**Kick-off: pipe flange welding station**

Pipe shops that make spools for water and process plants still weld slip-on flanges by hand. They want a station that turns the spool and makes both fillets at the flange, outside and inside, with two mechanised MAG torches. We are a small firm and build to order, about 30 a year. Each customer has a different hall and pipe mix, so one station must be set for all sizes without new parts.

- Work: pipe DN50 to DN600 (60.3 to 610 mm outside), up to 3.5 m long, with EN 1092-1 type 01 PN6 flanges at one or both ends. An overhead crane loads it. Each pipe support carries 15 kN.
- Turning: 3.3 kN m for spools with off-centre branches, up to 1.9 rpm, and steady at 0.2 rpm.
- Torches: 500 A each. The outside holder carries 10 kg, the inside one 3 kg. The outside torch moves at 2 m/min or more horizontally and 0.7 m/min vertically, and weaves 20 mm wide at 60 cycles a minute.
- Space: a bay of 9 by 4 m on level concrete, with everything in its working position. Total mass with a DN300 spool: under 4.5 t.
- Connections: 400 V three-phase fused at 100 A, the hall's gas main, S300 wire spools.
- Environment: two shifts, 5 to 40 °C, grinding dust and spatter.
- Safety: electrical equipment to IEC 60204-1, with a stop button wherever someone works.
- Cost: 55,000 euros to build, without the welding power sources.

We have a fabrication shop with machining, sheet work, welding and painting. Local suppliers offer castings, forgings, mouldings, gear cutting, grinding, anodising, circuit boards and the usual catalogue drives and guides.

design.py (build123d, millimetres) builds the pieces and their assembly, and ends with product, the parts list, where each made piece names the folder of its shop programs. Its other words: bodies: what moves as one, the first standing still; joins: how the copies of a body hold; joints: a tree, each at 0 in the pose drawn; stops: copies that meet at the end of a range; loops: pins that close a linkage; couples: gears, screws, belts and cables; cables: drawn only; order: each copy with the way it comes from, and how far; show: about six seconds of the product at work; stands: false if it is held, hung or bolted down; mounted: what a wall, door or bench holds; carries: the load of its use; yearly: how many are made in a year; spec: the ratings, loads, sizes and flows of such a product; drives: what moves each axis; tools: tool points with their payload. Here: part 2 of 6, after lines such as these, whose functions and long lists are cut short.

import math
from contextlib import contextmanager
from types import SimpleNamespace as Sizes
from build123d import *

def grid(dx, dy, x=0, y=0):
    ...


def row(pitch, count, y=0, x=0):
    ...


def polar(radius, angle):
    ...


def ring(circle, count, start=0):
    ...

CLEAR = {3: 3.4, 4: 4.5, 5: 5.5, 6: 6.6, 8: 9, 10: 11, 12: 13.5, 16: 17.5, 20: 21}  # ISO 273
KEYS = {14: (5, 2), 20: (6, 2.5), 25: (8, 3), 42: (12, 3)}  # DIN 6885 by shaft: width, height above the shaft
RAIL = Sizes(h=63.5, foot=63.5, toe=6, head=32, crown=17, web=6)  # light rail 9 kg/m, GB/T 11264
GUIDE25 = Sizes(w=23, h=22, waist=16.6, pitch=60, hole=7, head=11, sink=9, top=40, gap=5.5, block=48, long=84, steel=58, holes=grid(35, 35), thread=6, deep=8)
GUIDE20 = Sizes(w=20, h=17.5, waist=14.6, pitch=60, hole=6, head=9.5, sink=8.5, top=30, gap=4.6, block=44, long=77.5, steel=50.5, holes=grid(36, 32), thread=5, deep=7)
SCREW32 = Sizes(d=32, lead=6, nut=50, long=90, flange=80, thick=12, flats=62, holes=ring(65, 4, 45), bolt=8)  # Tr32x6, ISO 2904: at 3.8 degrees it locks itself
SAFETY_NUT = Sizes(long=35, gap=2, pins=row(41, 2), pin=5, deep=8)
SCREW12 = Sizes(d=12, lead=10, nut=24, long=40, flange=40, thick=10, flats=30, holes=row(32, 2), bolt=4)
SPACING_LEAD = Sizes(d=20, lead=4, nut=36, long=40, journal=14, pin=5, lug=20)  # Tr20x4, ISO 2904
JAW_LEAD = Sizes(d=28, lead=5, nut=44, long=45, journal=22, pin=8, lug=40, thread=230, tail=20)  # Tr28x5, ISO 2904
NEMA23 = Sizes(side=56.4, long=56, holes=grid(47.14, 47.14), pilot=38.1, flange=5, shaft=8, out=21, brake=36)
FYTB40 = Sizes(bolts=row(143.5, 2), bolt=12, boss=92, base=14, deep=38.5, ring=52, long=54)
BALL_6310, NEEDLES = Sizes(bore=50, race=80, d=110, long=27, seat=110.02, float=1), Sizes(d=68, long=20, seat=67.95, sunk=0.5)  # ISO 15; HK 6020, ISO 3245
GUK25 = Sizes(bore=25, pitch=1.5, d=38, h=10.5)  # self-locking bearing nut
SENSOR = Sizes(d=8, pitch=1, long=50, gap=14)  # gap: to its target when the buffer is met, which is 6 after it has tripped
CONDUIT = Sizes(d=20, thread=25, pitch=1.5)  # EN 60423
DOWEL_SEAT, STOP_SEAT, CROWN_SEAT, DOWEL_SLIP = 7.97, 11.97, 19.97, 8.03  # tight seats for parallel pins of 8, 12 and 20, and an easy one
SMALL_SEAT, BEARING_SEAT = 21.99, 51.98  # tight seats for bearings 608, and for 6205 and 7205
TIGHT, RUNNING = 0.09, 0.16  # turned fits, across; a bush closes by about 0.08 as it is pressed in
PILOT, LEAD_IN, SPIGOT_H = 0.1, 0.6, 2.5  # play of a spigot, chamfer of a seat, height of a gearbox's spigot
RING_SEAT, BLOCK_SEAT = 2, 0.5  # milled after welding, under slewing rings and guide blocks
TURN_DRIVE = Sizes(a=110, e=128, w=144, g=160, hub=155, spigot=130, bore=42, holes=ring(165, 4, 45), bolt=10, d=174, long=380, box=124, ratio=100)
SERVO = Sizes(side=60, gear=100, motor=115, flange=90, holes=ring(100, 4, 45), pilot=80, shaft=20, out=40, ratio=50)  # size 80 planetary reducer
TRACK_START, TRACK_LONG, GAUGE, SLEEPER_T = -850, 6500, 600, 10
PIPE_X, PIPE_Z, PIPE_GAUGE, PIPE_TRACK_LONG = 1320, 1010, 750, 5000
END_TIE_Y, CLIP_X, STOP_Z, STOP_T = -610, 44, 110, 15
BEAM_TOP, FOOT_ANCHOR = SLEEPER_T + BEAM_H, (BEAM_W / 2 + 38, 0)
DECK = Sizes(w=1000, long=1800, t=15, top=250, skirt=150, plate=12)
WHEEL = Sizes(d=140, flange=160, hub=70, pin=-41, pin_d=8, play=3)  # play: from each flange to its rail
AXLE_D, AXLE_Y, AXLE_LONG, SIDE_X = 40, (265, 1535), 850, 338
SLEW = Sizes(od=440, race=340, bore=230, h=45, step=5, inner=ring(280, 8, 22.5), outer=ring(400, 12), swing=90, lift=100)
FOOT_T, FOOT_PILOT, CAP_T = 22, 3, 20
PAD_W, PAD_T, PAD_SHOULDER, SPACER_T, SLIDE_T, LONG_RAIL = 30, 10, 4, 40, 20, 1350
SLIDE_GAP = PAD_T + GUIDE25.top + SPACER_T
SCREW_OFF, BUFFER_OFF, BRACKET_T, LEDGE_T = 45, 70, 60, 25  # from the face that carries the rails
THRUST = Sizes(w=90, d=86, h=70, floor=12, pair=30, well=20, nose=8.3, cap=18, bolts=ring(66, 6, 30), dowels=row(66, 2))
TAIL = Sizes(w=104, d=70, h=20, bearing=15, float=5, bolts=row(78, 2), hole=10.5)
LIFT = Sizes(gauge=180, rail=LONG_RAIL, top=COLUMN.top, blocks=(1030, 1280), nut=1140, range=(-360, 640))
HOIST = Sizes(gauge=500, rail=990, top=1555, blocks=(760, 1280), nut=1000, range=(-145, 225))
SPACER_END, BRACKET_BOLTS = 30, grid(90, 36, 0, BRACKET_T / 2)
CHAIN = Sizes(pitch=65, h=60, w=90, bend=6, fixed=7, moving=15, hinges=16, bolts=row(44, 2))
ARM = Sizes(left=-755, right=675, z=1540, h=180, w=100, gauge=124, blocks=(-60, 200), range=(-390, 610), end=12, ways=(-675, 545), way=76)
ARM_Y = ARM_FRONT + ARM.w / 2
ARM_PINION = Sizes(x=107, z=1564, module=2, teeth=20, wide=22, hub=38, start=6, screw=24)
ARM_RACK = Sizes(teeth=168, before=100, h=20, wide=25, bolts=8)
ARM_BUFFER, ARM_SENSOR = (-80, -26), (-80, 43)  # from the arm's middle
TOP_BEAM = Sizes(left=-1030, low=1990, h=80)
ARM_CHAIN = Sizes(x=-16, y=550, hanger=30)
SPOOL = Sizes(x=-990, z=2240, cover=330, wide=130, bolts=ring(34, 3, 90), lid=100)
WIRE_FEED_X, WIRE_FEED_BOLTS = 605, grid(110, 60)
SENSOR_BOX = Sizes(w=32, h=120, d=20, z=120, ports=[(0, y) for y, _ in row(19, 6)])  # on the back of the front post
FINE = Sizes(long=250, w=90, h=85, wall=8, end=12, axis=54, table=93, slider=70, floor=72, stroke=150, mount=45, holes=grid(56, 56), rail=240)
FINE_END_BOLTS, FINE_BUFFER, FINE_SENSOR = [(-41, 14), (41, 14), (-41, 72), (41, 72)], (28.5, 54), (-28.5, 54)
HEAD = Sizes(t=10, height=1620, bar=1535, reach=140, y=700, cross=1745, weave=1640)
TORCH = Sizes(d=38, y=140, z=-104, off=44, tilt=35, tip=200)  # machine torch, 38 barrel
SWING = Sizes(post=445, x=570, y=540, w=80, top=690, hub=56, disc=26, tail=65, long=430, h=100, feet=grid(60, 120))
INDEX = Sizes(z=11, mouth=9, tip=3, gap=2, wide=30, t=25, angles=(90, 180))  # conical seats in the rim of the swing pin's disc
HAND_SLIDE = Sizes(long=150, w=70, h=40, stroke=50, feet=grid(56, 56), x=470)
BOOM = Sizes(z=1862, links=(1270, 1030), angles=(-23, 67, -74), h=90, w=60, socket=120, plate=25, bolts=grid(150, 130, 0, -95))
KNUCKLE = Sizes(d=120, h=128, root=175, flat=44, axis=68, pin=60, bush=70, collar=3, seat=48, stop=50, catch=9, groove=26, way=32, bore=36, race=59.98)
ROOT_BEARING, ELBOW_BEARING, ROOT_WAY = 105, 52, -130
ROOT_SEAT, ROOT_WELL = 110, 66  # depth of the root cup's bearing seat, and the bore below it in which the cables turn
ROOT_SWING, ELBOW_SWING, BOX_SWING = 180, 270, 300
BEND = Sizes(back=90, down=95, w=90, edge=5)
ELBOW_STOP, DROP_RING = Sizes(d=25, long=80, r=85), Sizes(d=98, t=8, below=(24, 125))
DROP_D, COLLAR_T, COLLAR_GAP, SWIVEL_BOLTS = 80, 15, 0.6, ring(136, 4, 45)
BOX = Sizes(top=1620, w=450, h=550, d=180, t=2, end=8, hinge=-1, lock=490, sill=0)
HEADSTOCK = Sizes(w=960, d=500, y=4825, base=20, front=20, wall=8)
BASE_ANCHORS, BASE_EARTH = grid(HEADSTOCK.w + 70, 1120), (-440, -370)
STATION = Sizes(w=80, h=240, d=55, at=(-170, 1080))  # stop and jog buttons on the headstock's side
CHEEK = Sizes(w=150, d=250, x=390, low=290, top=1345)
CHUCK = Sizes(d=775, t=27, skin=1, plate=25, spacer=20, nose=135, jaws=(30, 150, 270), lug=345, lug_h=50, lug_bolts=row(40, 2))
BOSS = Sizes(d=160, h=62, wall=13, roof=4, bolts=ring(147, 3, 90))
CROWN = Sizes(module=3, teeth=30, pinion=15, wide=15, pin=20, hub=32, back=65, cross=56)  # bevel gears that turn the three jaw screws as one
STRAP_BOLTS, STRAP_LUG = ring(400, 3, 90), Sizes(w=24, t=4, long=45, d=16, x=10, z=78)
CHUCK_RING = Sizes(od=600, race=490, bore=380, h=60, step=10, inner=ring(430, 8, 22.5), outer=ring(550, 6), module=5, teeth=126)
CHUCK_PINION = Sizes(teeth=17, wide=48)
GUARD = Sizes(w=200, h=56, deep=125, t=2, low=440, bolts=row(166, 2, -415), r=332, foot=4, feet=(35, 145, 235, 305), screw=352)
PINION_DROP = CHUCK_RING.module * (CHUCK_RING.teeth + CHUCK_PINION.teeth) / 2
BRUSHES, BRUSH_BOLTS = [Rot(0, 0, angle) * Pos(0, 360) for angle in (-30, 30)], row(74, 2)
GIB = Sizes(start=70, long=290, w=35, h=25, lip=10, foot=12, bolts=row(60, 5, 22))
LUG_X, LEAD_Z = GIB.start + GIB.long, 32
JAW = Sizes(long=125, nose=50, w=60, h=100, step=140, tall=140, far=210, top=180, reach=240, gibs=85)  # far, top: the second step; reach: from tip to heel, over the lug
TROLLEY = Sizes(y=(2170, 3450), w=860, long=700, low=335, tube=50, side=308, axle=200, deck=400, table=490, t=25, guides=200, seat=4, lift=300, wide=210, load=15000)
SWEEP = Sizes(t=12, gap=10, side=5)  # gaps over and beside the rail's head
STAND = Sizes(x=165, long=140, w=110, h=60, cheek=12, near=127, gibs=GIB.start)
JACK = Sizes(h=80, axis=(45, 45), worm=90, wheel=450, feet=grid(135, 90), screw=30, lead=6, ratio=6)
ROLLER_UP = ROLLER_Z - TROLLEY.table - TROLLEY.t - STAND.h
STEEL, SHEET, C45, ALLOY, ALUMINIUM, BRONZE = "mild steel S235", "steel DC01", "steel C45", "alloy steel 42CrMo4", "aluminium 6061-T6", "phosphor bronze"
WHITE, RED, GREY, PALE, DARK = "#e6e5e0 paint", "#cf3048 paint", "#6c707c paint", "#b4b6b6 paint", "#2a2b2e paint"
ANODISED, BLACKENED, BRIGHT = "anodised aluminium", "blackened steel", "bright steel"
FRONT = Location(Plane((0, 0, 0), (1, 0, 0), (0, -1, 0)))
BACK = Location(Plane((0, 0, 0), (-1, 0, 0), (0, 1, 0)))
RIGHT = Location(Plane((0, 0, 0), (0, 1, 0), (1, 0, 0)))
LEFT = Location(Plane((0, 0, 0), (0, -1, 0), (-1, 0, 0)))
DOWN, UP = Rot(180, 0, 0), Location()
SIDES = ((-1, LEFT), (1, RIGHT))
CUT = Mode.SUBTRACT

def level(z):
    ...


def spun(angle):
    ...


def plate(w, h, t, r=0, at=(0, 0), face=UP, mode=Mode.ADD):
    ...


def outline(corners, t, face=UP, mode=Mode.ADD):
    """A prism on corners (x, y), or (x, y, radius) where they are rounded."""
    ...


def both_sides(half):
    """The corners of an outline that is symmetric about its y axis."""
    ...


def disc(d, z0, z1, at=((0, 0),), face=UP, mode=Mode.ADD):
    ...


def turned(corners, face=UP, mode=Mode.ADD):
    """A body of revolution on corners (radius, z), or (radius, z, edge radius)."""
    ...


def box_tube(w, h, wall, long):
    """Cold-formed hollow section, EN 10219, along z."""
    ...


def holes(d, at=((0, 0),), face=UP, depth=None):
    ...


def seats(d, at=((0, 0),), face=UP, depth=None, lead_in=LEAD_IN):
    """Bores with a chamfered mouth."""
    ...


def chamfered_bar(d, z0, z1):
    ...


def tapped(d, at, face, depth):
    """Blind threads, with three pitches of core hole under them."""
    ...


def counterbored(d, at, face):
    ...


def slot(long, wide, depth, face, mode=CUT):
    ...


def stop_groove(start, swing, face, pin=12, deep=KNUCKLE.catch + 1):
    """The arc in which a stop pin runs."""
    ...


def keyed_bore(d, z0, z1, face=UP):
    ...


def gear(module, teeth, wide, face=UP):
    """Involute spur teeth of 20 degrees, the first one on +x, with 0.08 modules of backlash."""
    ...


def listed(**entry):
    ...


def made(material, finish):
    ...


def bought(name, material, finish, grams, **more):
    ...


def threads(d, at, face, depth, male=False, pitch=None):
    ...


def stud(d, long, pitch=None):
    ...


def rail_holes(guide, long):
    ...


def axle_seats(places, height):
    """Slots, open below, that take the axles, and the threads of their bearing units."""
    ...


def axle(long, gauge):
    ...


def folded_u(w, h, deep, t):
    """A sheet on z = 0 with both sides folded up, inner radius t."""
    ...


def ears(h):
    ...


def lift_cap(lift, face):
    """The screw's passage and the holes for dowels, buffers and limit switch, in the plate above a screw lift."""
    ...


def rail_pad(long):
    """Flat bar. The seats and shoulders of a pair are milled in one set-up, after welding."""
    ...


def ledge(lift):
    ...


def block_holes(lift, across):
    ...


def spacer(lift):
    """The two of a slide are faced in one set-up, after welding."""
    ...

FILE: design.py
# ================================================================ arm
@made(STEEL, RED)
def make_arm_tube():
    with BuildPart() as p:
        box_tube(ARM.w, ARM.h, 5, ARM.right - ARM.left)
        holes(ARM.way, [(0, x - ARM.left) for x in ARM.ways], RIGHT)  # round, not oblong, as the tube is too long for the mill
        holes(5, [(ARM.z - RACK_Z - y, RACK_X + x - ARM.left) for x, y in RACK_BOLTS], Pos(-ARM.w / 2, 0) * LEFT, 6)
    return p.part


@made(STEEL, RED)
def make_arm_tail():
    with BuildPart() as p:
        plate(ARM.w + 46, ARM.h, ARM.end, 6, (-23, 0))
        holes(6, [ARM_BUFFER])
        holes(SENSOR.d, [ARM_SENSOR])
    return p.part


@made(STEEL, RED)
def make_head_plate():
    with BuildPart() as p:
        plate(ARM.w + 46, 300, ARM.end, 6, (-23, 150 - ARM.h / 2))
        holes(6, [ARM_BUFFER])
        holes(SENSOR.d, [ARM_SENSOR])
        holes(5, FINE.holes, Pos(0, HEAD.height - ARM.z))
    return p.part


POST_LONG = TOP_BEAM.low - ARM.z - ARM.h / 2


@made(STEEL, RED)
def make_front_post():
    with BuildPart() as p:
        box_tube(ARM.w, ARM.w, 4, POST_LONG)
        holes(42, [(0, 70), (0, POST_LONG - 75)], Pos(0, -ARM.w / 2) * FRONT, 5)
        holes(4, ears(SENSOR_BOX.h), Pos(0, ARM.w / 2, SENSOR_BOX.z) * BACK, 5)
    return p.part


@made(STEEL, RED)
def make_rear_post():
    with BuildPart() as p:
        box_tube(50, 40, 3, POST_LONG)
        holes(6, face=Pos(0, 20, 40) * BACK, depth=4)  # vent
    return p.part


@made(STEEL, RED)
def make_top_beam():
    with BuildPart() as p:
        box_tube(ARM.w, TOP_BEAM.h, 6, ARM.right - TOP_BEAM.left)
        holes(6, [(y, x + WIRE_FEED_X - TOP_BEAM.left) for x, y in WIRE_FEED_BOLTS], Pos(0, TOP_BEAM.h / 2) * BACK, 7)
    return p.part


@made(STEEL, RED)
def make_chain_hanger():
    with BuildPart() as p:
        plate(40, 120, ARM_CHAIN.hanger, at=(0, 20))
        tapped(6, CHAIN.bolts, DOWN * spun(90), 14)
    return p.part


@made(STEEL, RED)
def make_spool_bracket():
    with BuildPart() as p:
        outline([(-35, TOP_BEAM.low + 15 - SPOOL.z, 6), (110, TOP_BEAM.low + 15 - SPOOL.z, 6), (50, 55, 30), (-50, 55, 30), (-50, -60)], 10)
        holes(CLEAR[6], SPOOL.bolts)
    return p.part


PINION_BORE, PINION_SCREW = SERVO.shaft + 0.02, Pos(0, -SERVO.shaft / 2 - 6, ARM_PINION.screw) * FRONT
RACK_PITCH = math.pi * ARM_PINION.module
RACK_LONG = ARM_RACK.teeth * RACK_PITCH
RACK_X, RACK_Z = ARM_PINION.x - (ARM_RACK.before + 0.5) * RACK_PITCH, ARM_PINION.z - ARM_PINION.module * ARM_PINION.teeth / 2
RACK_BOLTS = row(140, ARM_RACK.bolts, -10.5, RACK_LONG / 2)


@made(C45, RED)
def make_arm_rack():  # its pitch line is y = 0
    m, slope = ARM_PINION.module, math.tan(math.radians(20))
    gap = RACK_PITCH / 4 + 0.04 * m
    flanks = [(-gap - m * slope, m), (-gap + 1.25 * m * slope, -1.25 * m), (gap - 1.25 * m * slope, -1.25 * m), (gap + m * slope, m)]
    with BuildPart() as p:
        outline([(RACK_LONG, m), (RACK_LONG, m - ARM_RACK.h), (0, m - ARM_RACK.h), (0, m), *[((k + 0.5) * RACK_PITCH + x, y) for k in range(ARM_RACK.teeth) for x, y in flanks]], ARM_RACK.wide)
        holes(CLEAR[5], RACK_BOLTS)
    return p.part


@made(C45, BLACKENED)
def make_arm_pinion():  # the shaft ends in the hub, which stays soft
    with BuildPart() as p:
        disc(34, 0, ARM_PINION.hub)
        gear(ARM_PINION.module, ARM_PINION.teeth, ARM_PINION.wide, level(ARM_PINION.hub))
        keyed_bore(SERVO.shaft, 0, ARM_PINION.hub + ARM_PINION.wide)
        holes(PINION_BORE)
        holes(6, face=PINION_SCREW * level(2), depth=10)
    return p.part


# ================================================================ fine slides and oscillator: three like modules, travel along x
SLIDE_SECTION = both_sides([(FINE.w / 2, 0), (FINE.w / 2, FINE.h), (FINE.w / 2 - FINE.wall, FINE.h), (FINE.w / 2 - FINE.wall, FINE.wall)])


@made("aluminium 6063-T6", ANODISED)
def make_slide_body():
    with BuildPart() as p:
        outline(SLIDE_SECTION, FINE.long, Pos(-FINE.long / 2, 0) * RIGHT)
        holes(5, rail_holes(GUIDE20, FINE.rail))
        holes(CLEAR[5], FINE.holes)
        for s, side in SIDES:
            tapped(4, FINE_END_BOLTS, Pos(s * FINE.long / 2, 0) * side, 11)
    return p.part


@made(ALUMINIUM, "black anodised aluminium")
def make_slide_end():
    with BuildPart() as p:
        plate(FINE.w, FINE.h, FINE.end, at=(0, FINE.h / 2))
        holes(18, [(0, FINE.axis)])
        seats(SMALL_SEAT, [(0, -FINE.axis)], DOWN, 7)
        holes(CLEAR[4], FINE_END_BOLTS)
        holes(4, NEMA23.holes, Pos(0, FINE.axis))
        holes(4, [FINE_BUFFER])
        holes(SENSOR.d, [FINE_SENSOR])
        tapped(4, [(0, FINE.end / 2)], Pos(0, FINE.h) * BACK, 11)
    return p.part


@made(ALUMINIUM, ANODISED)
def make_slider():
    low, nose = FINE.wall + GUIDE20.top, Pos(FINE.slider / 2, 0, FINE.axis) * RIGHT
    with BuildPart() as p:
        plate(FINE.slider, FINE.slider, FINE.table - low, face=level(low))
        plate(FINE.slider, 44, FINE.table, face=level(FINE.floor), mode=CUT)  # the cover passes here
        holes(CLEAR[5], GUIDE20.holes)
        tapped(5, FINE.holes, level(FINE.table), 13)
        seats(SCREW12.nut + 0.02, face=nose)
        tapped(4, SCREW12.holes, nose, 8)
    return p.part


@made(ALUMINIUM, "black anodised aluminium")
def make_motor_mount():
    with BuildPart() as p:
        plate(60, 60, FINE.mount)
        seats(NEMA23.pilot + 0.1, face=level(FINE.mount))
        holes(CLEAR[5], NEMA23.holes)
        holes(20, face=Pos(0, 30, FINE.mount / 2) * BACK, depth=20)  # for the coupling's key
    return p.part


@made("aluminium 5052-H32", ANODISED)
def make_slide_cover():
    with BuildPart() as p:
        plate(FINE.long + 2 * FINE.end, 42, 2, 2)
        holes(CLEAR[4], row(FINE.long + FINE.end, 2))
    return p.part


@made(STEEL, PALE)
def make_outrigger_foot():
    with BuildPart() as p:
        outline(both_sides([(40, HEAD.bar - HEAD.height - 30, 8), (40, 40, 8)]), HEAD.t)
        holes(CLEAR[5], FINE.holes)
        holes(12, [(0, HEAD.bar - HEAD.height)])  # vent
    return p.part


@made(STEEL, PALE)
def make_outrigger_bar():
    with BuildPart() as p:
        box_tube(60, 40, 4, HEAD.reach)
    return p.part


@made(STEEL, PALE)
def make_outrigger_plate():
    y, z = HEAD.y - ARM_Y, HEAD.cross - HEAD.bar
    with BuildPart() as p:
        outline([(-40, -30, 8), (50, -30, 8), (y + 60, z - 45), (y + 60, z + 45, 8), (y - 70, z + 45, 8), (-40, 40)], HEAD.t)
        holes(5, FINE.holes, Pos(y, z))
    return p.part


@made(ALUMINIUM, ANODISED)
def make_drop_plate():
    drop = HEAD.cross - HEAD.weave
    with BuildPart() as p:
        plate(110, drop + 84, HEAD.t, 8, (0, -drop / 2))
        holes(CLEAR[5], FINE.holes)
        holes(5, FINE.holes, Pos(0, -drop))
    return p.part


@made(ALUMINIUM, ANODISED)
def make_torch_plate():
    with BuildPart() as p:
        outline([(-40, 40, 8), (-40, -40, 8), (TORCH.y - 25, TORCH.z - 30, 12), (TORCH.y + 30, TORCH.z - 30, 20), (TORCH.y + 30, TORCH.z + 25, 12), (45, 40, 8)], HEAD.t)
        holes(CLEAR[5], FINE.holes)
        holes(CLEAR[10], [(TORCH.y, TORCH.z)])
    return p.part


CLAMP_SCREW = Pos(30, 0, TORCH.off + 28) * RIGHT


@made(ALUMINIUM, ANODISED)
def make_torch_clamp():
    with BuildPart() as p:
        plate(60, 40, TORCH.off + 36)
        holes(TORCH.d + 0.05, face=level(TORCH.off) * FRONT)
        plate(2, 40, 40, face=level(TORCH.off), mode=CUT)
        holes(8, face=CLAMP_SCREW)
        holes(CLEAR[8], face=CLAMP_SCREW, depth=30)
        tapped(10, [(0, 0)], DOWN, 17.5)
    return p.part


# ================================================================ pivots of the control boom and of the inside torch's arm
def barrel(height, bore, depth, way):
    """A knuckle that stands on its joint face, with a domed end, and a flat with a cable hole toward +x."""
    r = KNUCKLE.d / 2
    turned([(bore / 2 + 1, 0), (r - 1, 0), (r, 1), (r, height, 20), (0, height), (0, depth), (bore / 2, depth), (bore / 2, 1)])
    plate(r, KNUCKLE.d, height, at=(KNUCKLE.flat + r / 2, 0), face=level(14), mode=CUT)
    holes(KNUCKLE.way, face=Pos(KNUCKLE.flat, 0, way) * RIGHT, depth=KNUCKLE.flat - 15)


FRICTION_AT = Pos(0, KNUCKLE.d / 2, KNUCKLE.groove) * BACK  # a set screw runs in the pin's groove: it retains and brakes the pivot
NIPPLE_AT = spun(180) * FRICTION_AT  # grease goes round that groove to both bearings


@made(STEEL, WHITE)
def make_root_cup():  # the needle bearings' seat is bored after welding
    with BuildPart() as p:
        barrel(KNUCKLE.root, NEEDLES.seat, ROOT_SEAT, -ROOT_WAY)
        holes(ROOT_WELL, face=DOWN, depth=KNUCKLE.root - 20)
        stop_groove(-ROOT_SWING / 2, ROOT_SWING, DOWN)
        holes(10, face=FRICTION_AT, depth=30)
        holes(6, face=NIPPLE_AT, depth=30)
    return p.part


@made(STEEL, WHITE)
def make_elbow_cup():  # the needle bearings' seat is bored after welding
    with BuildPart() as p:
        barrel(KNUCKLE.h, NEEDLES.seat, KNUCKLE.h - 20, KNUCKLE.axis)
        stop_groove(-ELBOW_SWING / 2, ELBOW_SWING, DOWN)
        holes(10, face=FRICTION_AT, depth=30)
        holes(6, face=NIPPLE_AT, depth=30)
    return p.part


@made(STEEL, WHITE)
def make_boom_head():
    with BuildPart() as p:
        barrel(KNUCKLE.h, KNUCKLE.pin - 2, KNUCKLE.h - 20, KNUCKLE.axis)
        holes(STOP_SEAT, [(-KNUCKLE.stop, 0)], DOWN, 48)
    return p.part


def journal(d, long):
    """Corners of a pivot's journal below z = 0, with the groove for the friction screw."""
    r, groove, end = d / 2, -KNUCKLE.collar - KNUCKLE.groove, -KNUCKLE.collar - long
    return [(r - 1, end), (r, end + 1), (r, groove - 5.2), (r - 2.5, groove - 5.2), (r - 2.5, groove + 5.2), (r, groove + 5.2), (r, 0)]


def pivot_pin(long):
    """Its journal is hardened and ground, as the needles run on it."""
    seat, bore = (KNUCKLE.pin - 2 + TIGHT) / 2, KNUCKLE.bore / 2
    turned([(bore, -KNUCKLE.collar - long), *journal(KNUCKLE.race, long), (seat, 0), (seat, KNUCKLE.seat - 2), (seat - 0.7, KNUCKLE.seat), (bore, KNUCKLE.seat)])


@made(C45, BRIGHT)
def make_root_pin():
    with BuildPart() as p:
        pivot_pin(ROOT_BEARING)
    return p.part


@made(C45, BRIGHT)
def make_elbow_pin():
    with BuildPart() as p:
        pivot_pin(ELBOW_BEARING)
    return p.part


@made(BRONZE, "bronze")
def make_thrust_washer():
    with BuildPart() as p:
        disc(84, 0, KNUCKLE.collar)
        holes(KNUCKLE.pin + 0.4)
    return p.part


@made(BRONZE, "bronze")
def make_pivot_bush():
    bore, seat, long = KNUCKLE.pin / 2, (KNUCKLE.bush + TIGHT) / 2, ELBOW_BEARING
    with BuildPart() as p:
        turned([(bore, -long), (seat - 0.7, -long), (seat, 2 - long), (seat, 0), (42, 0), (42, KNUCKLE.collar), (bore + 1, KNUCKLE.collar), (bore, KNUCKLE.collar - 1)])
        holes(12, face=Pos(0, -40, -KNUCKLE.groove) * FRONT, depth=15)
    return p.part


@made(STEEL, WHITE)
def make_boom_plate():
    with BuildPart() as p:
        plate(190, 166, BOOM.plate, 12, (0, -97))
        holes(CLEAR[12], BOOM.bolts)
        holes(KNUCKLE.way, [(0, ROOT_WAY)])
    return p.part


@made(STEEL, WHITE)
def make_boom_socket():
    with BuildPart() as p:
        box_tube(BOOM.w + 10, BOOM.h + 10, 4, BOOM.socket)
    return p.part


@made(STEEL, WHITE)
def make_elbow_stop():  # keeps the links from folding onto each other, should the stop pin fail
    with BuildPart() as p:
        disc(ELBOW_STOP.d, 0, ELBOW_STOP.long)
    return p.part


@made(STEEL, WHITE)
def make_inner_boom():
    with BuildPart() as p:
        box_tube(BOOM.w, BOOM.h, 4, BOOM.links[0] - 2 * KNUCKLE.flat)
    return p.part


@made(STEEL, WHITE)
def make_outer_boom():
    with BuildPart() as p:
        box_tube(BOOM.w, BOOM.h, 3, BOOM.links[1] - KNUCKLE.flat - BEND.back)
    return p.part


@made(STEEL, WHITE)
def make_boom_bend():
    with BuildPart() as p:
        outline([(-BEND.back, -56, 6), (-48, -56, 14), (-48, -BEND.down, 6), (48, -BEND.down, 6), (48, 56, 75), (-BEND.back, 56, 6)], BEND.w, level(-BEND.w / 2))
        fillet(p.edges().group_by(Axis.Z)[0] + p.edges().group_by(Axis.Z)[-1], BEND.edge)
        holes(50, face=Pos(0, -BEND.down) * FRONT, depth=BEND.down + 25)
        holes(45, face=Pos(-BEND.back, 0) * LEFT, depth=BEND.back)
        holes(CONDUIT.thread, face=level(BEND.w / 2), depth=30)  # takes the pendant's conduit
    return p.part


DROP_TOP = BOOM.z + 2 * KNUCKLE.collar + 3 * KNUCKLE.axis - BEND.down


@made(STEEL, WHITE)
def make_drop_tube():
    with BuildPart() as p:
        disc(DROP_D, 0, DROP_TOP - BOX.top - COLLAR_T - COLLAR_GAP)
        holes(DROP_D - 10)
    return p.part


@made(STEEL, WHITE)
def make_drop_ring():
    with BuildPart() as p:
        disc(DROP_RING.d, 0, DROP_RING.t)
        holes(DROP_D + 0.3)
    return p.part


@made(STEEL, WHITE)
def make_drop_collar():
    with BuildPart() as p:
        turned([(30, 0), (57, 0), (58, 1), (58, COLLAR_T - 1), (57, COLLAR_T), (30, COLLAR_T)])
        stop_groove(-BOX_SWING / 2, BOX_SWING, DOWN, 8, 7)
    return p.part


SWIVEL_SCREW = Pos(0, DROP_D / 2 + 10, 50) * BACK  # a set screw that bears on the drop tube brakes the swivel


@made(ALUMINIUM, WHITE)
def make_swivel_bell():
    bore = DROP_D / 2 + 0.3
    with BuildPart() as p:
        turned([(58.1, 0), (76, 0), (76, COLLAR_T + 9), (54, COLLAR_T + 9), (47, 90), (bore, 90), (bore, COLLAR_T + 8), (bore + 7, COLLAR_T + COLLAR_GAP), (58.1, COLLAR_T + COLLAR_GAP)])
        holes(CLEAR[6], SWIVEL_BOLTS)
        holes(8, face=SWIVEL_SCREW * level(3), depth=15)
    return p.part


@made(STEEL, RED)
def make_swing_foot():
    with BuildPart() as p:
        plate(100, 155, 15, 8)
        holes(CLEAR[10], SWING.feet)
        holes(20)  # vent
    return p.part


SWING_POST = SWING.top - DECK.top - 15 - SWING.w


@made(STEEL, RED)
def make_swing_post():
    with BuildPart() as p:
        box_tube(SWING.w, SWING.w, 5, SWING_POST)
    return p.part


@made(STEEL, RED)
def make_swing_bracket():
    with BuildPart() as p:
        box_tube(SWING.w, SWING.w, 5, SWING.x - SWING.post + SWING.w / 2 + KNUCKLE.d / 2)
    return p.part


@made(STEEL, PALE)
def make_swing_hub():
    r, bore = KNUCKLE.d / 2, KNUCKLE.bush / 2
    with BuildPart() as p:
        turned([(bore + 1, 0), (r - 1, 0), (r, 1), (r, SWING.hub - 3), (r - 3, SWING.hub), (bore, SWING.hub), (bore, 1)])
        stop_groove(90, 90, DOWN)
        holes(10, face=FRICTION_AT, depth=30)
    return p.part


INDEX_SEATS = [spun(angle) * Pos(KNUCKLE.d / 2, 0, INDEX.z) * RIGHT for angle in INDEX.angles]
INDEX_DEEP = (INDEX.mouth - INDEX.tip) / 2


@made(STEEL, PALE)
def make_swing_pin():
    r = KNUCKLE.d / 2
    with BuildPart() as p:
        turned([(0, -KNUCKLE.collar - ELBOW_BEARING), *journal(KNUCKLE.pin - RUNNING, ELBOW_BEARING), (r - 1, 0), (r, 1), (r, SWING.disc - 1), (r - 1, SWING.disc), (0, SWING.disc)])
        holes(STOP_SEAT, [(-KNUCKLE.stop, 0)])
        for face in INDEX_SEATS:
            seats(INDEX.tip, face=face, depth=6, lead_in=INDEX_DEEP)
    return p.part


@made(STEEL, RED)
def make_index_lug():  # carries the knob whose cone finds and locks both ends of the swing
    inner, foot, screw = KNUCKLE.d / 2 + INDEX.gap, -SWING.hub - SWING.w / 2, KNUCKLE.collar + INDEX.z
    outer, top = inner + INDEX.wide, KNUCKLE.collar + SWING.disc - INDEX.gap
    with BuildPart() as p:
        outline([(SWING.w / 2, foot - 25), (outer, foot - 25, 20), (outer, top), (inner, top), (inner, foot + 25, 6), (SWING.w / 2, foot + 25)], INDEX.t, level(-INDEX.t / 2))
        holes(10, face=Pos(outer, screw) * RIGHT)
    return p.part


@made(STEEL, RED)
def make_swing_arm():
    with BuildPart() as p:
        box_tube(SWING.w, SWING.h, 4, SWING.long)
    return p.part


@made(STEEL, PALE)
def make_swing_plate():
    with BuildPart() as p:
        plate(260, 76, 10, 8, (-55, 0))
        holes(5, HAND_SLIDE.feet)
    return p.part


INSIDE_PIVOT = (75, 55)


@made(ALUMINIUM, ANODISED)
def make_inside_plate():
    x, y = INSIDE_PIVOT
    with BuildPart() as p:
        outline([(-38, -38, 8), (40, -38, 8), (x + 25, y - 20, 10), (x + 25, y + 25, 15), (x - 25, y + 25, 10), (-38, 38, 8)], HEAD.t)
        holes(CLEAR[5], HAND_SLIDE.feet)
        holes(CLEAR[10], [INSIDE_PIVOT])
    return p.part


# ================================================================ headstock
HEADSTOCK_H = HOIST.top - HEADSTOCK.base
BASE_CLAMPS, BACK_CLAMPS = grid(800, 400, 0, 300), grid(800, 1300, 0, HEADSTOCK_H / 2)
FRONT_CLAMPS = grid(HOIST.gauge, 900, 0, HEADSTOCK_H - HOIST.rail / 2)


@made(STEEL, GREY)
def make_headstock_base():
    with BuildPart() as p:
        plate(HEADSTOCK.w + 140, 1200, HEADSTOCK.base, 20)
        plate(600, 420, HEADSTOCK.base, 60, (0, -280), mode=CUT)
        holes(26, BASE_ANCHORS)
        holes(CLEAR[6], BASE_CLAMPS)  # hold it on the mill; inside the housing
    return p.part


@made(STEEL, WHITE)
def make_headstock_front():
    with BuildPart() as p:
        plate(HEADSTOCK.w, HEADSTOCK_H, HEADSTOCK.front, at=(0, HEADSTOCK_H / 2))
        holes(CLEAR[6], FRONT_CLAMPS)  # hold it on the mill; under the rails' pads
    return p.part


@made(STEEL, WHITE)
def make_headstock_side():
    with BuildPart() as p:
        plate(HEADSTOCK.d - HEADSTOCK.front - HEADSTOCK.wall, HEADSTOCK_H, HEADSTOCK.wall, at=(0, HEADSTOCK_H / 2))
        holes(4, ears(STATION.h), Pos(*STATION.at))
    return p.part


@made(STEEL, WHITE)
def make_headstock_back():
    with BuildPart() as p:
        plate(HEADSTOCK.w, HEADSTOCK_H, HEADSTOCK.wall, at=(0, HEADSTOCK_H / 2))
        for y in (HEADSTOCK_H / 4 + 30, 3 * HEADSTOCK_H / 4 - 30):
            plate(560, 480, HEADSTOCK.wall, 80, (0, y), mode=CUT)
        holes(CLEAR[6], BACK_CLAMPS)  # hold it on the mill
    return p.part


@made(STEEL, WHITE)
def make_headstock_roof():
    deep = HEADSTOCK.d + SLIDE_GAP + 8
    with BuildPart() as p:
        plate(HEADSTOCK.w + 20, deep, CAP_T, 14, (0, SLIDE_GAP - 2 - deep / 2))
        lift_cap(HOIST, UP)
    return p.part


@made(STEEL, BRIGHT)
def make_hoist_pad():
    with BuildPart() as p:
        rail_pad(HOIST.rail)
    return p.part


@made(STEEL, WHITE)
def make_hoist_ledge():
    with BuildPart() as p:
        ledge(HOIST)
    return p.part


@made(STEEL, RED)
def make_hoist_spacer():
    with BuildPart() as p:
        spacer(HOIST)
    return p.part


HOIST_HOLES = block_holes(HOIST, (-HOIST.gauge / 2, HOIST.gauge / 2))
HOIST_CLAMPS = grid(340, 420, 0, sum(HOIST.blocks) / 2)


@made(STEEL, RED)
def make_hoist_plate():
    with BuildPart() as p:
        plate(2 * CHEEK.x, HOIST.blocks[1] - HOIST.blocks[0] + 2 * SPACER_END, SLIDE_T, 10, (0, sum(HOIST.blocks) / 2))
        counterbored(6, HOIST_HOLES, level(SLIDE_T))
        holes(CLEAR[6], HOIST_CLAMPS)  # hold it on the mill
        counterbored(12, BRACKET_BOLTS, Pos(0, HOIST.nut, SLIDE_T))
    return p.part


@made(STEEL, RED)
def make_chuck_cheek():
    with BuildPart() as p:
        box_tube(CHEEK.w, CHEEK.d, 8, CHEEK.top - CHEEK.low)
    return p.part


@made(STEEL, RED)
def make_cheek_cap():
    with BuildPart() as p:
        plate(CHEEK.w - 8, CHEEK.d - 8, 4, 12)
    return p.part


GUARD_SCREWS = [polar(GUARD.screw, angle) for angle in GUARD.feet]


@made(STEEL, RED)
def make_bearing_plate():  # the ring's seat and the pinion's bore are milled in one set-up, after welding
    high, low = CHEEK.top - PIPE_Z + 10, -PINION_DROP - 110
    with BuildPart() as p:
        plate(2 * CHEEK.x - CHEEK.w, high - low, CHUCK.plate, at=(0, (high + low) / 2))
        holes(CHUCK_RING.bore - 20)
        seats(CHUCK_RING.race + 2 * PILOT, face=level(CHUCK.plate), depth=RING_SEAT)
        seats(CHUCK.nose + PILOT, [(0, -PINION_DROP)], level(CHUCK.plate))
        holes(16, CHUCK_RING.inner)
        holes(CLEAR[10], TURN_DRIVE.holes, Pos(0, -PINION_DROP))
        holes(16.5, HOIST_HOLES, Pos(0, -PIPE_Z))  # for the driver
        holes(6, GUARD_SCREWS)
        for brush in BRUSHES:
            holes(6, BRUSH_BOLTS, brush)
    return p.part


SPACER_LONG, TURN_HUB = CHUCK.spacer + CHUCK.plate - 2, (TURN_DRIVE.hub - TURN_DRIVE.w) / 2


@made(STEEL, BLACKENED)
def make_gearbox_spacer():  # centres the gearbox in the plate; the pinion's own bearing floats in its H7 seat, since the gearbox locates the shaft
    recess, nose, seat, floor = (TURN_DRIVE.spigot + PILOT) / 2, CHUCK.nose / 2, BALL_6310.seat / 2, SPACER_LONG - BALL_6310.long - BALL_6310.float
    with BuildPart() as p:
        turned([(recess + 1, 0), (99, 0), (100, 1), (100, CHUCK.spacer), (nose, CHUCK.spacer), (nose, SPACER_LONG - 1), (nose - 1, SPACER_LONG),
                (seat + 1, SPACER_LONG), (seat, SPACER_LONG - 1), (seat, floor), (48, floor), (48, 4), (recess, 4), (recess, 1)])
        holes(CLEAR[10], TURN_DRIVE.holes)
    return p.part


PINION_SHAFT, PINION_END = round(TURN_DRIVE.bore - 0.02, 2), 1 - TURN_DRIVE.hub  # it ends short of the hub, so that the washer clamps
PINION_SEAT, PINION_KEY = SPACER_LONG - TURN_HUB, Pos(TURN_DRIVE.bore / 2, 0, -TURN_DRIVE.hub / 2) * RIGHT
PINION_NECK = PINION_SEAT + CHUCK_RING.step - RING_SEAT


@made(C45, BLACKENED)
def make_chuck_pinion():  # its shoulder is z = 0
    r, seat, start = PINION_SHAFT / 2, BALL_6310.bore / 2, PINION_SEAT - BALL_6310.long
    with BuildPart() as p:
        turned([(0, PINION_END), (r - 1, PINION_END), (r, PINION_END + 1), (r, 0, 1.5), (seat - 0.3, 0), (seat - 0.3, start - 1), (seat, start), (seat, PINION_SEAT),
                (30, PINION_SEAT), (30, PINION_NECK), (0, PINION_NECK)])
        gear(CHUCK_RING.module, CHUCK_PINION.teeth, CHUCK_PINION.wide, level(PINION_NECK))
        slot(90, 12, 5, PINION_KEY)
        tapped(12, [(0, 0)], level(PINION_END) * DOWN, 28)
    return p.part


@made(SHEET, RED)
def make_pinion_guard():
    with BuildPart() as p:
        folded_u(GUARD.w, GUARD.h, GUARD.deep, GUARD.t)
    return p.part


GUARD_GAP = math.ceil(math.degrees(math.asin(GUARD.w / 2 / (GUARD.r - GUARD.t))))


@made(SHEET, RED)
def make_ring_guard():  # rolled; it closes the gear's teeth in from one side of the pinion's guard to the other, to within 2 of the faceplate
    with BuildPart() as p:
        with BuildSketch(Plane.XY):
            with Locations((GUARD.r - GUARD.t / 2, GUARD.h / 2)):
                Rectangle(GUARD.t, GUARD.h)
        revolve(axis=Axis.Y, revolution_arc=360 - 2 * GUARD_GAP)
    return p.part


@made(STEEL, RED)
def make_guard_foot():
    with BuildPart() as p:
        plate(40, 30, GUARD.foot, at=(-8, 0))
        holes(2 * GUARD.r, [(-GUARD.screw, 0)])
        holes(CLEAR[6])
    return p.part


@made(STEEL, RED)
def make_guard_lug():
    with BuildPart() as p:
        plate(30, 40, 6)
        holes(5)
    return p.part


@made(SHEET, RED)
def make_guard_cover():  # closes the guard to within 4 of the faceplate's rim
    with BuildPart() as p:
        plate(GUARD.w, 56, GUARD.t, 3, (0, 28 - GUARD.low))
        disc(CHUCK.d + 8, 0, GUARD.t, mode=CUT)
        holes(CLEAR[5], GUARD.bolts)
    return p.part


@made(STEEL, BLACKENED)
def make_shaft_washer():
    with BuildPart() as p:
        disc(54, 0, 6)
        holes(CLEAR[12])
    return p.part


def gib_places(slide):
    """The two gibs of a slide that runs out along +x."""
    middle = slide.gibs + GIB.long / 2
    return [Pos(middle, slide.w / 2 + 0.1), Pos(middle, -slide.w / 2 - 0.1) * spun(180)]


LUG_AT, FACEPLATE_CLAMPS = Pos(CHUCK.lug + JAW_LEAD.lug / 2, 0) * spun(90), ring(340, 6)


@made(STEEL, RED)
def make_faceplate():  # its back, with the pilot and the brushes' track, and the slideways are milled; they and the straps' seats are masked for painting
    ways = level(CHUCK.t)
    with BuildPart() as p:
        disc(CHUCK.d, 0, CHUCK.t + CHUCK.skin)
        disc(CHUCK_RING.race + 3 * PILOT, -RING_SEAT, 0)
        disc(BOSS.d + 6, 0, CHUCK.skin, face=ways, mode=CUT)
        for way in (ways * spun(angle) for angle in CHUCK.jaws):
            plate(CHUCK.d, JAW.w + 2 * GIB.w + 2, CHUCK.skin, at=(CHUCK.d / 2, 0), face=way, mode=CUT)
            for gib in gib_places(JAW):
                tapped(8, GIB.bolts, way * gib, 17.5)
            tapped(10, CHUCK.lug_bolts, way * LUG_AT, 17.5)
            holes(DOWEL_SEAT, face=way * LUG_AT, depth=10)
        holes(CROWN_SEAT)
        tapped(6, BOSS.bolts, ways, 20)
        tapped(10, STRAP_BOLTS, ways * level(CHUCK.skin), 18.5)
        holes(CLEAR[16], CHUCK_RING.outer)
        holes(CLEAR[6], FACEPLATE_CLAMPS)  # hold it on the mill
    return p.part


@made(STEEL, RED)
def make_chuck_boss():  # covers the bevel gears, steadies the screws' tails and stops the jaws at the middle
    r = BOSS.d / 2
    with BuildPart() as p:
        turned([(r - BOSS.wall, 0), (r, 0), (r, BOSS.h - 1), (r - 1, BOSS.h), (0, BOSS.h), (0, BOSS.h - BOSS.roof), (r - BOSS.wall, BOSS.h - BOSS.roof)])
        for angle in CHUCK.jaws:
            plate(r, JAW_LEAD.tail + 0.2, LEAD_Z + JAW_LEAD.tail / 2 + 0.1, at=(r, 0), face=spun(angle), mode=CUT)
        holes(CLEAR[6], BOSS.bolts)
    return p.part


@made(STEEL, RED)
def make_jaw_lug():
    with BuildPart() as p:
        plate(JAW.w, JAW_LEAD.lug, CHUCK.lug_h)
        holes(JAW_LEAD.journal + 0.1, face=level(LEAD_Z) * FRONT)
        holes(CLEAR[10], CHUCK.lug_bolts)
        holes(DOWEL_SLIP, face=DOWN, depth=12)
    return p.part


@made(STEEL, DARK)
def make_screw_lug():  # both faces are milled: its thickness sets the spacing screw's end play
    with BuildPart() as p:
        outline(both_sides([(40, 0), (25, LEAD_Z + 24, 12)]), SPACING_LEAD.lug)
        holes(SPACING_LEAD.journal + 0.5, [(0, LEAD_Z)])
    return p.part


@made(C45, BLACKENED)
def make_gib():
    with BuildPart() as p:
        plate(GIB.long, GIB.w, GIB.h, at=(0, GIB.w / 2))
        plate(GIB.long, 2 * GIB.lip, GIB.foot + 0.1, mode=CUT)
        holes(CLEAR[8], GIB.bolts)
    return p.part

def tee_slide(long, wide, high, lead):
    """A block with a foot that runs under two gibs, and the seat of a lead screw's nut at its +x end."""
    plate(long, wide + 2 * GIB.lip, GIB.foot)
    plate(long, wide, high)
    holes(lead.d + 2, face=level(LEAD_Z) * RIGHT)
    seats(lead.nut, face=Pos(long / 2, 0, LEAD_Z) * RIGHT, depth=lead.long)


STRAP_AT = Pos(STRAP_LUG.x, JAW.w / 2, STRAP_LUG.z) * BACK * spun(180)


@made(C45, RED)
def make_jaw():  # the nose takes 60 to 340 across, the first step 340 to 620, the second 620 to 760; all three, the foot and the strap's seat are masked for painting
    with BuildPart() as p:
        tip = -JAW.long / 2 - JAW.nose
        heel = tip + JAW.reach
        outline([(tip, BOSS.h + 2), (heel, BOSS.h + 2), (heel, JAW.top), (tip + JAW.far, JAW.top), (tip + JAW.far, JAW.tall),
                 (tip + JAW.step, JAW.tall), (tip + JAW.step, JAW.h), (tip, JAW.h)], JAW.w, Pos(0, JAW.w / 2) * FRONT)
        tee_slide(JAW.long, JAW.w, JAW.h, JAW_LEAD)
        tapped(10, [(0, 0)], STRAP_AT, 18.5)
    return p.part


@made(C45, BLACKENED)
def make_jaw_hexagon():  # takes a 32 socket, which fits under an open jaw
    with BuildPart() as p:
        with BuildSketch():
            RegularPolygon(16, 6, major_radius=False)
        extrude(amount=30)
        holes(JAW_LEAD.journal)
        holes(JAW_LEAD.pin, face=level(15) * FRONT)
    return p.part


# ================================================================ roller trolleys
TROLLEY_AXLE_Z = BEAM_TOP + RAIL.h + WHEEL.d / 2
GUIDE_ROD, GUIDE_PLAY = 40, 0.3
ROD_SEAT, JACK_AT = GUIDE_ROD + 0.04, spun(90)


@made(STEEL, "#55585f paint")
def make_trolley_beam():
    with BuildPart() as p:
        box_tube(TROLLEY.tube, 100, 5, TROLLEY.w)
    return p.part


@made(STEEL, "#55585f paint")
def make_trolley_side():
    high, low = TROLLEY.deck + JACK.axis[1] - LEAD_Z - TROLLEY_AXLE_Z, -52
    with BuildPart() as p:
        plate(TROLLEY.long - 2 * TROLLEY.tube, high - low, DECK.plate, at=(0, (high + low) / 2))
        axle_seats((-TROLLEY.axle, TROLLEY.axle), -low)
    return p.part


@made(STEEL, "#55585f paint")
def make_trolley_deck():
    with BuildPart() as p:
        plate(2 * TROLLEY.side, 300, 20)
        holes(JACK.screw + 16)
        holes(10, JACK.feet, JACK_AT)
        seats(GUIDE_ROD + 14, row(2 * TROLLEY.guides, 2), level(20))
    return p.part


@made(ALLOY, BRIGHT)
def make_trolley_axle():
    with BuildPart() as p:
        axle(PIPE_GAUGE + 44, PIPE_GAUGE)
    return p.part


@made(STEEL, "#55585f paint")
def make_rail_sweep():  # clears the rail before a wheel, keeps a wheel that climbs on it, and meets the end stop's buffer
    crown = BEAM_TOP + RAIL.h - TROLLEY.low
    fork, toe = RAIL.head / 2 + SWEEP.side, crown - RAIL.crown - 5
    with BuildPart() as p:
        outline(both_sides([(fork, crown + SWEEP.gap), (fork, toe), (40, toe, 8), (40, 0)]), SWEEP.t, level(-SWEEP.t / 2))
    return p.part


@made(C45, BRIGHT)
def make_jack_shaft():  # brings the jack's wheel out to the side
    long = JACK.wheel + 30 - JACK.worm
    with BuildPart() as p:
        disc(SPACING_LEAD.journal, 0, long)
        holes(SPACING_LEAD.pin, [(0, 15), (0, long - 15)], FRONT)
    return p.part


@made(STEEL, BLACKENED)
def make_jack_coupling():
    with BuildPart() as p:
        disc(30, -30, 30)
        holes(SPACING_LEAD.journal + 0.03)
        holes(SPACING_LEAD.pin, [(0, -15), (0, 15)], FRONT)
    return p.part


@made("cast iron", BLACKENED)
def make_guide_bush():
    bore, seat, top = (GUIDE_ROD + GUIDE_PLAY) / 2, (GUIDE_ROD + 14 + TIGHT) / 2, TROLLEY.table - TROLLEY.deck
    with BuildPart() as p:
        turned([(bore, -20), (seat - 0.7, -20), (seat, -18), (seat, 0), (34, 0), (34, top - 1), (33, top), (bore + 1, top), (bore, top - 1)])
    return p.part


@made(C45, BRIGHT)
def make_guide_rod():  # its end is faced square in the lathe, and stands in a bored seat of the table
    with BuildPart() as p:
        chamfered_bar(GUIDE_ROD, -TROLLEY.lift - 90, 0)
        tapped(12, [(0, 0)], UP, 28)
    return p.part


TABLE_BOLTS, STAND_STOPS = row(TROLLEY.guides, 3), row(2 * STAND.near - STAND.long - 12, 2, 35)
TABLE_LONG = 2 * (LUG_X + SPACING_LEAD.lug)


@made(STEEL, DARK)
def make_trolley_table():
    with BuildPart() as p:
        plate(TABLE_LONG, TROLLEY.wide, TROLLEY.t, 10)
        for gib in (spun(angle) * gib for angle in (0, 180) for gib in gib_places(STAND)):
            holes(8, GIB.bolts, gib)
        seats(ROD_SEAT, row(2 * TROLLEY.guides, 2), DOWN, TROLLEY.seat)
        counterbored(12, TABLE_BOLTS, level(TROLLEY.t))
        holes(STOP_SEAT, STAND_STOPS)
    return p.part


@made(STEEL, DARK)
def make_table_rib():
    with BuildPart() as p:
        plate(TABLE_LONG - 20, 80, 15)
    return p.part


@made(STEEL, "#55585f paint")
def make_brake_lug():  # carries the knob that locks a wheel
    reach = PIPE_GAUGE / 2 - TROLLEY.side - DECK.plate
    with BuildPart() as p:
        outline([(-reach, -35), (20, -20, 10), (20, 20, 10), (-reach, 35)], 12)
        holes(10)
    return p.part


@made(STEEL, WHITE)
def make_stand_base():
    with BuildPart() as p:
        tee_slide(STAND.long, STAND.w, STAND.h, SPACING_LEAD)
    return p.part


@made(STEEL, WHITE)
def make_stand_cheek():
    with BuildPart() as p:
        outline(both_sides([(STAND.long / 2 - 5, 0), (STAND.long / 2 - 5, 110), (35, ROLLER_UP + 35, 25)]), STAND.cheek)
        holes(CLEAR[20] - 0.5, [(0, ROLLER_UP)])
    return p.part


# ================================================================ bought: rails, guides and bearings
def light_rail(long):
    head, web, foot = RAIL.head / 2, RAIL.web / 2, RAIL.foot / 2
    with BuildPart() as p:
        outline(both_sides([(foot, 0), (foot, RAIL.toe), (foot - 12, RAIL.toe), (web, 12), (web, RAIL.h - RAIL.crown), (head, RAIL.h - RAIL.crown), (head, RAIL.h, 6)]), long)
    return p.part


@bought(f"light rail 9 kg/m Q235, {TRACK_LONG} long", STEEL, "steel", 9 * TRACK_LONG)
def make_carriage_rail():
    return light_rail(TRACK_LONG)


@bought(f"light rail 9 kg/m Q235, {PIPE_TRACK_LONG} long", STEEL, "steel", 9 * PIPE_TRACK_LONG)
def make_trolley_rail():
    return light_rail(PIPE_TRACK_LONG)


@bought("rail clip for 9 kg/m rail", STEEL, BLACKENED, 130)
def make_rail_clip():
    heel = RAIL.foot / 2 - CLIP_X
    with BuildPart() as p:
        outline([(heel, 0), (13, 0), (13, 14), (heel - 6, 14), (heel - 10, 10), (heel - 10, RAIL.toe), (heel, RAIL.toe)], 45, Pos(0, 22.5) * FRONT)
        holes(CLEAR[8])
    return p.part


def floor_anchor(d, grip):
    """Stud, washer and nut, as far as they stand above the floor."""
    with BuildPart() as p:
        disc(d, 0, grip + 1.4 * d)
        disc(1.85 * d, grip, grip + d / 6)
        hexagon(1.5 * d, grip, grip + 1.1 * d)
    return p.part


@bought("floor anchor M16, with washer and nut", STEEL, "zinc steel", 100)
def make_track_anchor():
    return floor_anchor(16, SLEEPER_T)


@bought("floor anchor M24, with washer and nut", STEEL, "zinc steel", 340)
def make_base_anchor():
    return floor_anchor(24, HEADSTOCK.base)


def rail_section(g, long, play=0.0, mode=Mode.ADD):
    w, n = g.w / 2 + play, g.waist / 2 + play
    outline(both_sides([(w, -play), (w, 0.45 * g.h), (n, 0.58 * g.h), (n, 0.68 * g.h), (w, 0.8 * g.h), (w, g.h + play)]), long, Pos(-long / 2, 0) * RIGHT, mode)


def profile_rail(g, long):
    with BuildPart() as p:
        rail_section(g, long)
        holes(g.hole, rail_holes(g, long))
        holes(g.head, rail_holes(g, long), level(g.h), g.sink)
    return p.part


def guide_block(g):
    with BuildPart() as p:
        plate(g.steel, g.block, g.top - g.gap, face=level(g.gap))
        plate(g.long, g.block - 1.5, g.top - g.gap - 2, face=level(g.gap))  # end caps and seals
        rail_section(g, g.long, 0.1, CUT)
        holes(g.thread, g.holes, level(g.top), g.deep)
    return p.part


@bought(f"profile rail 25, {LONG_RAIL} long", "bearing steel", "ground steel", 4330)
def make_long_guide():
    return profile_rail(GUIDE25, LONG_RAIL)


@bought(f"profile rail 25, {HOIST.rail} long", "bearing steel", "ground steel", 3180)
def make_hoist_guide():
    return profile_rail(GUIDE25, HOIST.rail)


@bought("profile rail carriage 25, standard, 26.5 kN", "bearing steel", "ground steel", 510, threads=threads(6, GUIDE25.holes, level(GUIDE25.top), GUIDE25.deep))
def make_guide_block():
    return guide_block(GUIDE25)


FINE_GUIDE = f"profile rail and carriage 20, standard, {FINE.rail} long, 17.8 kN"


@bought(FINE_GUIDE, "bearing steel", "ground steel", 530)
def make_fine_guide():
    return profile_rail(GUIDE20, FINE.rail)


@bought(FINE_GUIDE, "bearing steel", "ground steel", 300, threads=threads(5, GUIDE20.holes, level(GUIDE20.top), GUIDE20.deep))
def make_fine_block():
    return guide_block(GUIDE20)


def sleeve(bore, d, long):
    with BuildPart() as p:
        disc(d, 0, long)
        holes(bore)
    return p.part


@listed(bought="BEARING 608")
def make_inner_608():
    return sleeve(8, 12.5, 7)


@listed(bought="BEARING 608")
def make_outer_608():
    return sleeve(12.6, 22, 7)


@listed(bought="BEARING 6205")
def make_inner_6205():
    return sleeve(25, 33.6, 15)


@listed(bought="BEARING 6205")
def make_outer_6205():
    return sleeve(33.7, 52, 15)


PINION_BEARING = "sealed deep-groove ball bearing 6310, 50 x 110 x 27, static rating 38 kN"


@bought(PINION_BEARING, "bearing steel", "ground steel", 420)
def make_inner_6310():
    return sleeve(BALL_6310.bore, BALL_6310.race, BALL_6310.long)


@bought(PINION_BEARING, "bearing steel", "ground steel", 660)
def make_outer_6310():
    return sleeve(BALL_6310.race + 0.1, BALL_6310.d, BALL_6310.long)


@bought("drawn cup needle bearing HK 6020, 60 x 68 x 20, static rating 72 kN", "bearing steel", "ground steel", 80)
def make_needle_bearing():
    return sleeve(KNUCKLE.pin + 0.02, NEEDLES.d, NEEDLES.long)


@bought("grease nipple DIN 71412 A, M6", STEEL, "zinc steel", 3, threads=stud(6, 5.5))
def make_grease_nipple():
    with BuildPart() as p:
        turned([(0, -5.5), (3, -5.5), (3, 3), (2.2, 5), (3.25, 7), (2, 10), (0, 10)])
        hexagon(7, 0, 3)
    return p.part


THRUST_PAIR = "angular contact ball bearing pair 7205 DB, 25 x 52 x 30"


@bought(THRUST_PAIR, "bearing steel", "ground steel", 90)
def make_inner_7205():
    return sleeve(25, 33.6, 30)


@bought(THRUST_PAIR, "bearing steel", "ground steel", 180)
def make_outer_7205():
    return sleeve(33.7, 52, 30)


@bought("self-locking slotted nut GUK M25 x 1.5, with polyamide ring", STEEL, "zinc steel", 40, threads=threads(GUK25.bore, [(0, 0)], level(GUK25.h), GUK25.h, pitch=GUK25.pitch))
def make_lock_nut():  # a four-pin socket of 38 turns it from above, and its ring locks it
    with BuildPart() as p:
        disc(GUK25.d, 0, GUK25.h)
        holes(GUK25.bore)
        for angle in range(0, 360, 90):
            plate(4, 5, GUK25.h, at=(GUK25.d / 2, 0), face=spun(angle), mode=CUT)
    return p.part


AXLE_BEARING = "two-bolt housed insert bearing 208, bore 40, with set screw"
INSERT_SCREW = Pos(FYTB40.ring / 2, 0, FYTB40.long - 8) * RIGHT


@bought(AXLE_BEARING, "cast iron", PALE, 1050)
def make_axle_bearing():
    with BuildPart() as p:
        outline([(-102, 0, 15), (0, -59, 50), (102, 0, 15), (0, 59, 50)], FYTB40.base)
        disc(FYTB40.boss, 0, FYTB40.deep)
        holes(FYTB40.ring + 0.1)
        disc(FYTB40.ring + 10.1, 13.95, 34.05, mode=CUT)
        holes(CLEAR[FYTB40.bolt], FYTB40.bolts)
    return p.part


@bought(AXLE_BEARING, "bearing steel", "ground steel", 550, threads=threads(8, [(0, 0)], INSERT_SCREW, 6))
def make_axle_insert():
    with BuildPart() as p:
        disc(FYTB40.ring, 5, FYTB40.long)
        disc(FYTB40.ring + 10, 14, 34)
        holes(AXLE_D + 0.02)
        holes(8, face=INSERT_SCREW * level(1), depth=10)
    return p.part


def raceway(s, play):
    r = s.race / 2 + play
    return [(r, 0), (r, s.h / 2 - 8), (r + 8, s.h / 2), (r, s.h / 2 + 8)]


def slewing_inner(s, bolt):
    with BuildPart() as p:
        turned([(s.bore / 2, 0), *raceway(s, 0), (s.race / 2, s.h - s.step), (s.bore / 2, s.h - s.step)])
        counterbored(bolt, s.inner, level(s.h - s.step))
    return p.part


def slewing_outer(s, toothed):
    with BuildPart() as p:
        gear(s.module, s.teeth, s.h - s.step, level(s.step) * spun(-90)) if toothed else disc(s.od, s.step, s.h)
        turned([(0, 0), *raceway(s, 0.2), (s.race / 2 + 0.2, s.h), (0, s.h)], mode=CUT)
        holes(16, s.outer, level(s.h), 30)
    return p.part


COLUMN_RING = "sealed four-point slewing bearing 230 x 440 x 45"
GEARED_RING = "sealed four-point slewing bearing 380 x 640 x 60, outer teeth module 5 x 126"


@bought(COLUMN_RING, "bearing steel", "steel", 14500)
def make_slew_inner():
    return slewing_inner(SLEW, 12)


@bought(COLUMN_RING, "bearing steel", PALE, 18000, threads=threads(16, SLEW.outer, level(SLEW.h), 30))
def make_slew_outer():
    return slewing_outer(SLEW, False)


@bought(GEARED_RING, "bearing steel", "steel", 29000)
def make_chuck_inner():
    return slewing_inner(CHUCK_RING, 16)


@bought(GEARED_RING, "bearing steel", BLACKENED, 46000, threads=threads(16, CHUCK_RING.outer, level(CHUCK_RING.h), 30))
def make_chuck_gear():
    return slewing_outer(CHUCK_RING, True)


# ================================================================ bought: screws that move things
def flanged_nut(s, pins=()):
    """The flange seats on z = 0, the body lies above."""
    with BuildPart() as p:
        disc(s.flange, -s.thick, 0)
        plate(s.flange + 2, s.flats, s.thick, face=level(-s.thick), mode=Mode.INTERSECT)
        disc(s.nut, 0, s.long - s.thick)
        holes(s.d + 0.1)
        holes(CLEAR[s.bolt], s.holes)
        if pins:
            holes(SAFETY_NUT.pin + 0.1, pins, DOWN * level(s.thick), SAFETY_NUT.deep)
    return p.part


def safety_nut():
    """It runs unloaded under the flanged nut, and takes the slide if that wears through; the gap shows the wear."""
    top = -SCREW32.thick - SAFETY_NUT.gap
    with BuildPart() as p:
        disc(SCREW32.nut, top - SAFETY_NUT.long, top)
        disc(SAFETY_NUT.pin, top, top + SAFETY_NUT.deep - 1, SAFETY_NUT.pins)
        holes(SCREW32.d + 0.1)
    return p.part


def lift_thread(lift):
    return lift.rail + CAP_T + THRUST.floor + LEDGE_T - TAIL.float


SCREW_KEY = Pos(10, 0, 103) * RIGHT


def hanging_screw(lift):
    """The shoulder under the thrust bearings is z = 0. The tail slides in its bearing."""
    with BuildPart() as p:
        disc(SCREW32.d, -lift_thread(lift), 0)
        chamfered_bar(24.98, -lift_thread(lift) - TAIL.bearing - 2 * TAIL.float, -1)
        chamfered_bar(25, -1, 44)
        chamfered_bar(20, 0, 135)
        slot(50, KEYS[20][0], 6 - KEYS[20][1], SCREW_KEY)
    return p.part


LIFT_SCREW, HOIST_SCREW = (f"self-locking lead screw Tr32x6 with flanged bronze nut and safety nut, thread {lift_thread(lift)} long, ends machined" for lift in (LIFT, HOIST))
LOCK_THREAD = threads(25, [(0, 0)], level(44), 16, True, 1.5)
NUT_THREAD = threads(SCREW32.d, [(0, 0)], level(SCREW32.long - SCREW32.thick), SCREW32.long, pitch=SCREW32.lead)
SAFETY_THREAD = threads(SCREW32.d, [(0, 0)], level(-SCREW32.thick - SAFETY_NUT.gap), SAFETY_NUT.long, pitch=SCREW32.lead)


@bought(LIFT_SCREW, C45, BRIGHT, 7700, threads=LOCK_THREAD + stud(SCREW32.d, lift_thread(LIFT), SCREW32.lead))
def make_lift_screw():
    return hanging_screw(LIFT)


@bought(LIFT_SCREW, BRONZE, "bronze", 1200, threads=NUT_THREAD)
def make_lift_nut():
    return flanged_nut(SCREW32, SAFETY_NUT.pins)


@bought(LIFT_SCREW, BRONZE, "bronze", 400, threads=SAFETY_THREAD)
def make_lift_safety_nut():
    return safety_nut()


@bought(HOIST_SCREW, C45, BRIGHT, 5900, threads=LOCK_THREAD + stud(SCREW32.d, lift_thread(HOIST), SCREW32.lead))
def make_hoist_screw():
    return hanging_screw(HOIST)


@bought(HOIST_SCREW, BRONZE, "bronze", 1200, threads=NUT_THREAD)
def make_hoist_nut():
    return flanged_nut(SCREW32, SAFETY_NUT.pins)


@bought(HOIST_SCREW, BRONZE, "bronze", 400, threads=SAFETY_THREAD)
def make_hoist_safety_nut():
    return safety_nut()


FINE_SCREW = f"ball screw and nut 12 x 10, thread {FINE.long} long, ends machined, 3.8 kN"


@bought(FINE_SCREW, "bearing steel", BRIGHT, 220)
def make_fine_screw():
    with BuildPart() as p:
        disc(SCREW12.d, -FINE.long / 2, FINE.long / 2)
        disc(8, -FINE.long / 2 - 8, FINE.long / 2 + FINE.end + 21)
    return p.part


@bought(FINE_SCREW, "bearing steel", "grey steel", 140)
def make_fine_nut():
    return flanged_nut(SCREW12)


END_PLAY = 0.3


def lead_screw(lead, long):
    """The shoulder that bears on the lug is z = 0."""
    disc(lead.d, -long, 0)
    disc(lead.journal - 0.05, 0, lead.lug + END_PLAY + 30)
    holes(lead.pin, face=level(lead.lug + END_PLAY + 15) * FRONT)


def lead_nut(lead):
    return sleeve(lead.d, lead.nut + 0.06, lead.long)


def nut_thread(lead):
    return threads(lead.d, [(0, 0)], level(lead.long), lead.long, pitch=lead.lead)


JAW_SCREW = f"lead screw Tr28x5 with round bronze nut, thread {JAW_LEAD.thread} long, ends machined"
SPACING_SCREW = "lead screw Tr20x4, right and left hand, with two round bronze nuts, 720 long, end machined"


@bought(JAW_SCREW, C45, BRIGHT, 1330, threads=stud(JAW_LEAD.d, JAW_LEAD.thread, JAW_LEAD.lead))
def make_jaw_screw():  # the three are pinned to their bevel pinions with the jaws closed on a setting ring
    with BuildPart() as p:
        lead_screw(JAW_LEAD, JAW_LEAD.thread)
        chamfered_bar(JAW_LEAD.tail - 0.02, CROWN.back - 30 - CHUCK.lug, -1)
        holes(JAW_LEAD.pin, face=level(CROWN.cross - CHUCK.lug) * FRONT)
    return p.part


@bought(JAW_SCREW, BRONZE, "bronze", 390, threads=nut_thread(JAW_LEAD))
def make_jaw_nut():
    return lead_nut(JAW_LEAD)


def bevel_teeth(teeth, mate, first):
    """Straight teeth of 20 degrees on a cone whose apex is the origin, and which opens toward +z. first: the angle of one tooth."""
    m, cone, heel = CROWN.module, math.atan2(teeth, mate), CROWN.module * math.hypot(teeth, mate) / 2
    base, root, tip = math.asin(math.sin(cone) * math.cos(math.radians(20))), cone - 1.25 * m / heel, cone + m / heel
    involute = lambda a: math.acos(math.cos(a) / math.cos(base)) / math.sin(base) - math.acos(math.tan(base) / math.tan(a))
    half = lambda a: math.degrees((math.pi / 2 - 0.06) / teeth + involute(cone) - involute(max(a, base)))
    start = max(root, base)
    flank = [(math.tan(a), half(a)) for a in [root] * (root < base) + [start + (tip - start) * k / 3 for k in range(4)]]
    flanks = [(slope, -angle) for slope, angle in flank] + flank[::-1]
    rim = [(far * (math.sin(cone) + up * m / heel * math.cos(cone)), far * (math.cos(cone) - up * m / heel * math.sin(cone)))
           for far, up in ((heel - CROWN.wide, -1.5), (heel - CROWN.wide, 1.2), (heel, 1.2), (heel, -1.5))]
    sections = []
    for z in (rim[1][1] - 1, rim[3][1] + 1):
        with BuildSketch(Plane.XY.offset(z)) as section:
            Polygon(*[polar(z * slope, first + angle + 360 * k / teeth) for k in range(teeth) for slope, angle in flanks], align=None)
        sections.append(section.sketch)
    loft(sections, ruled=True)
    turned([(0, rim[0][1]), *rim, (0, rim[3][1])], mode=Mode.INTERSECT)
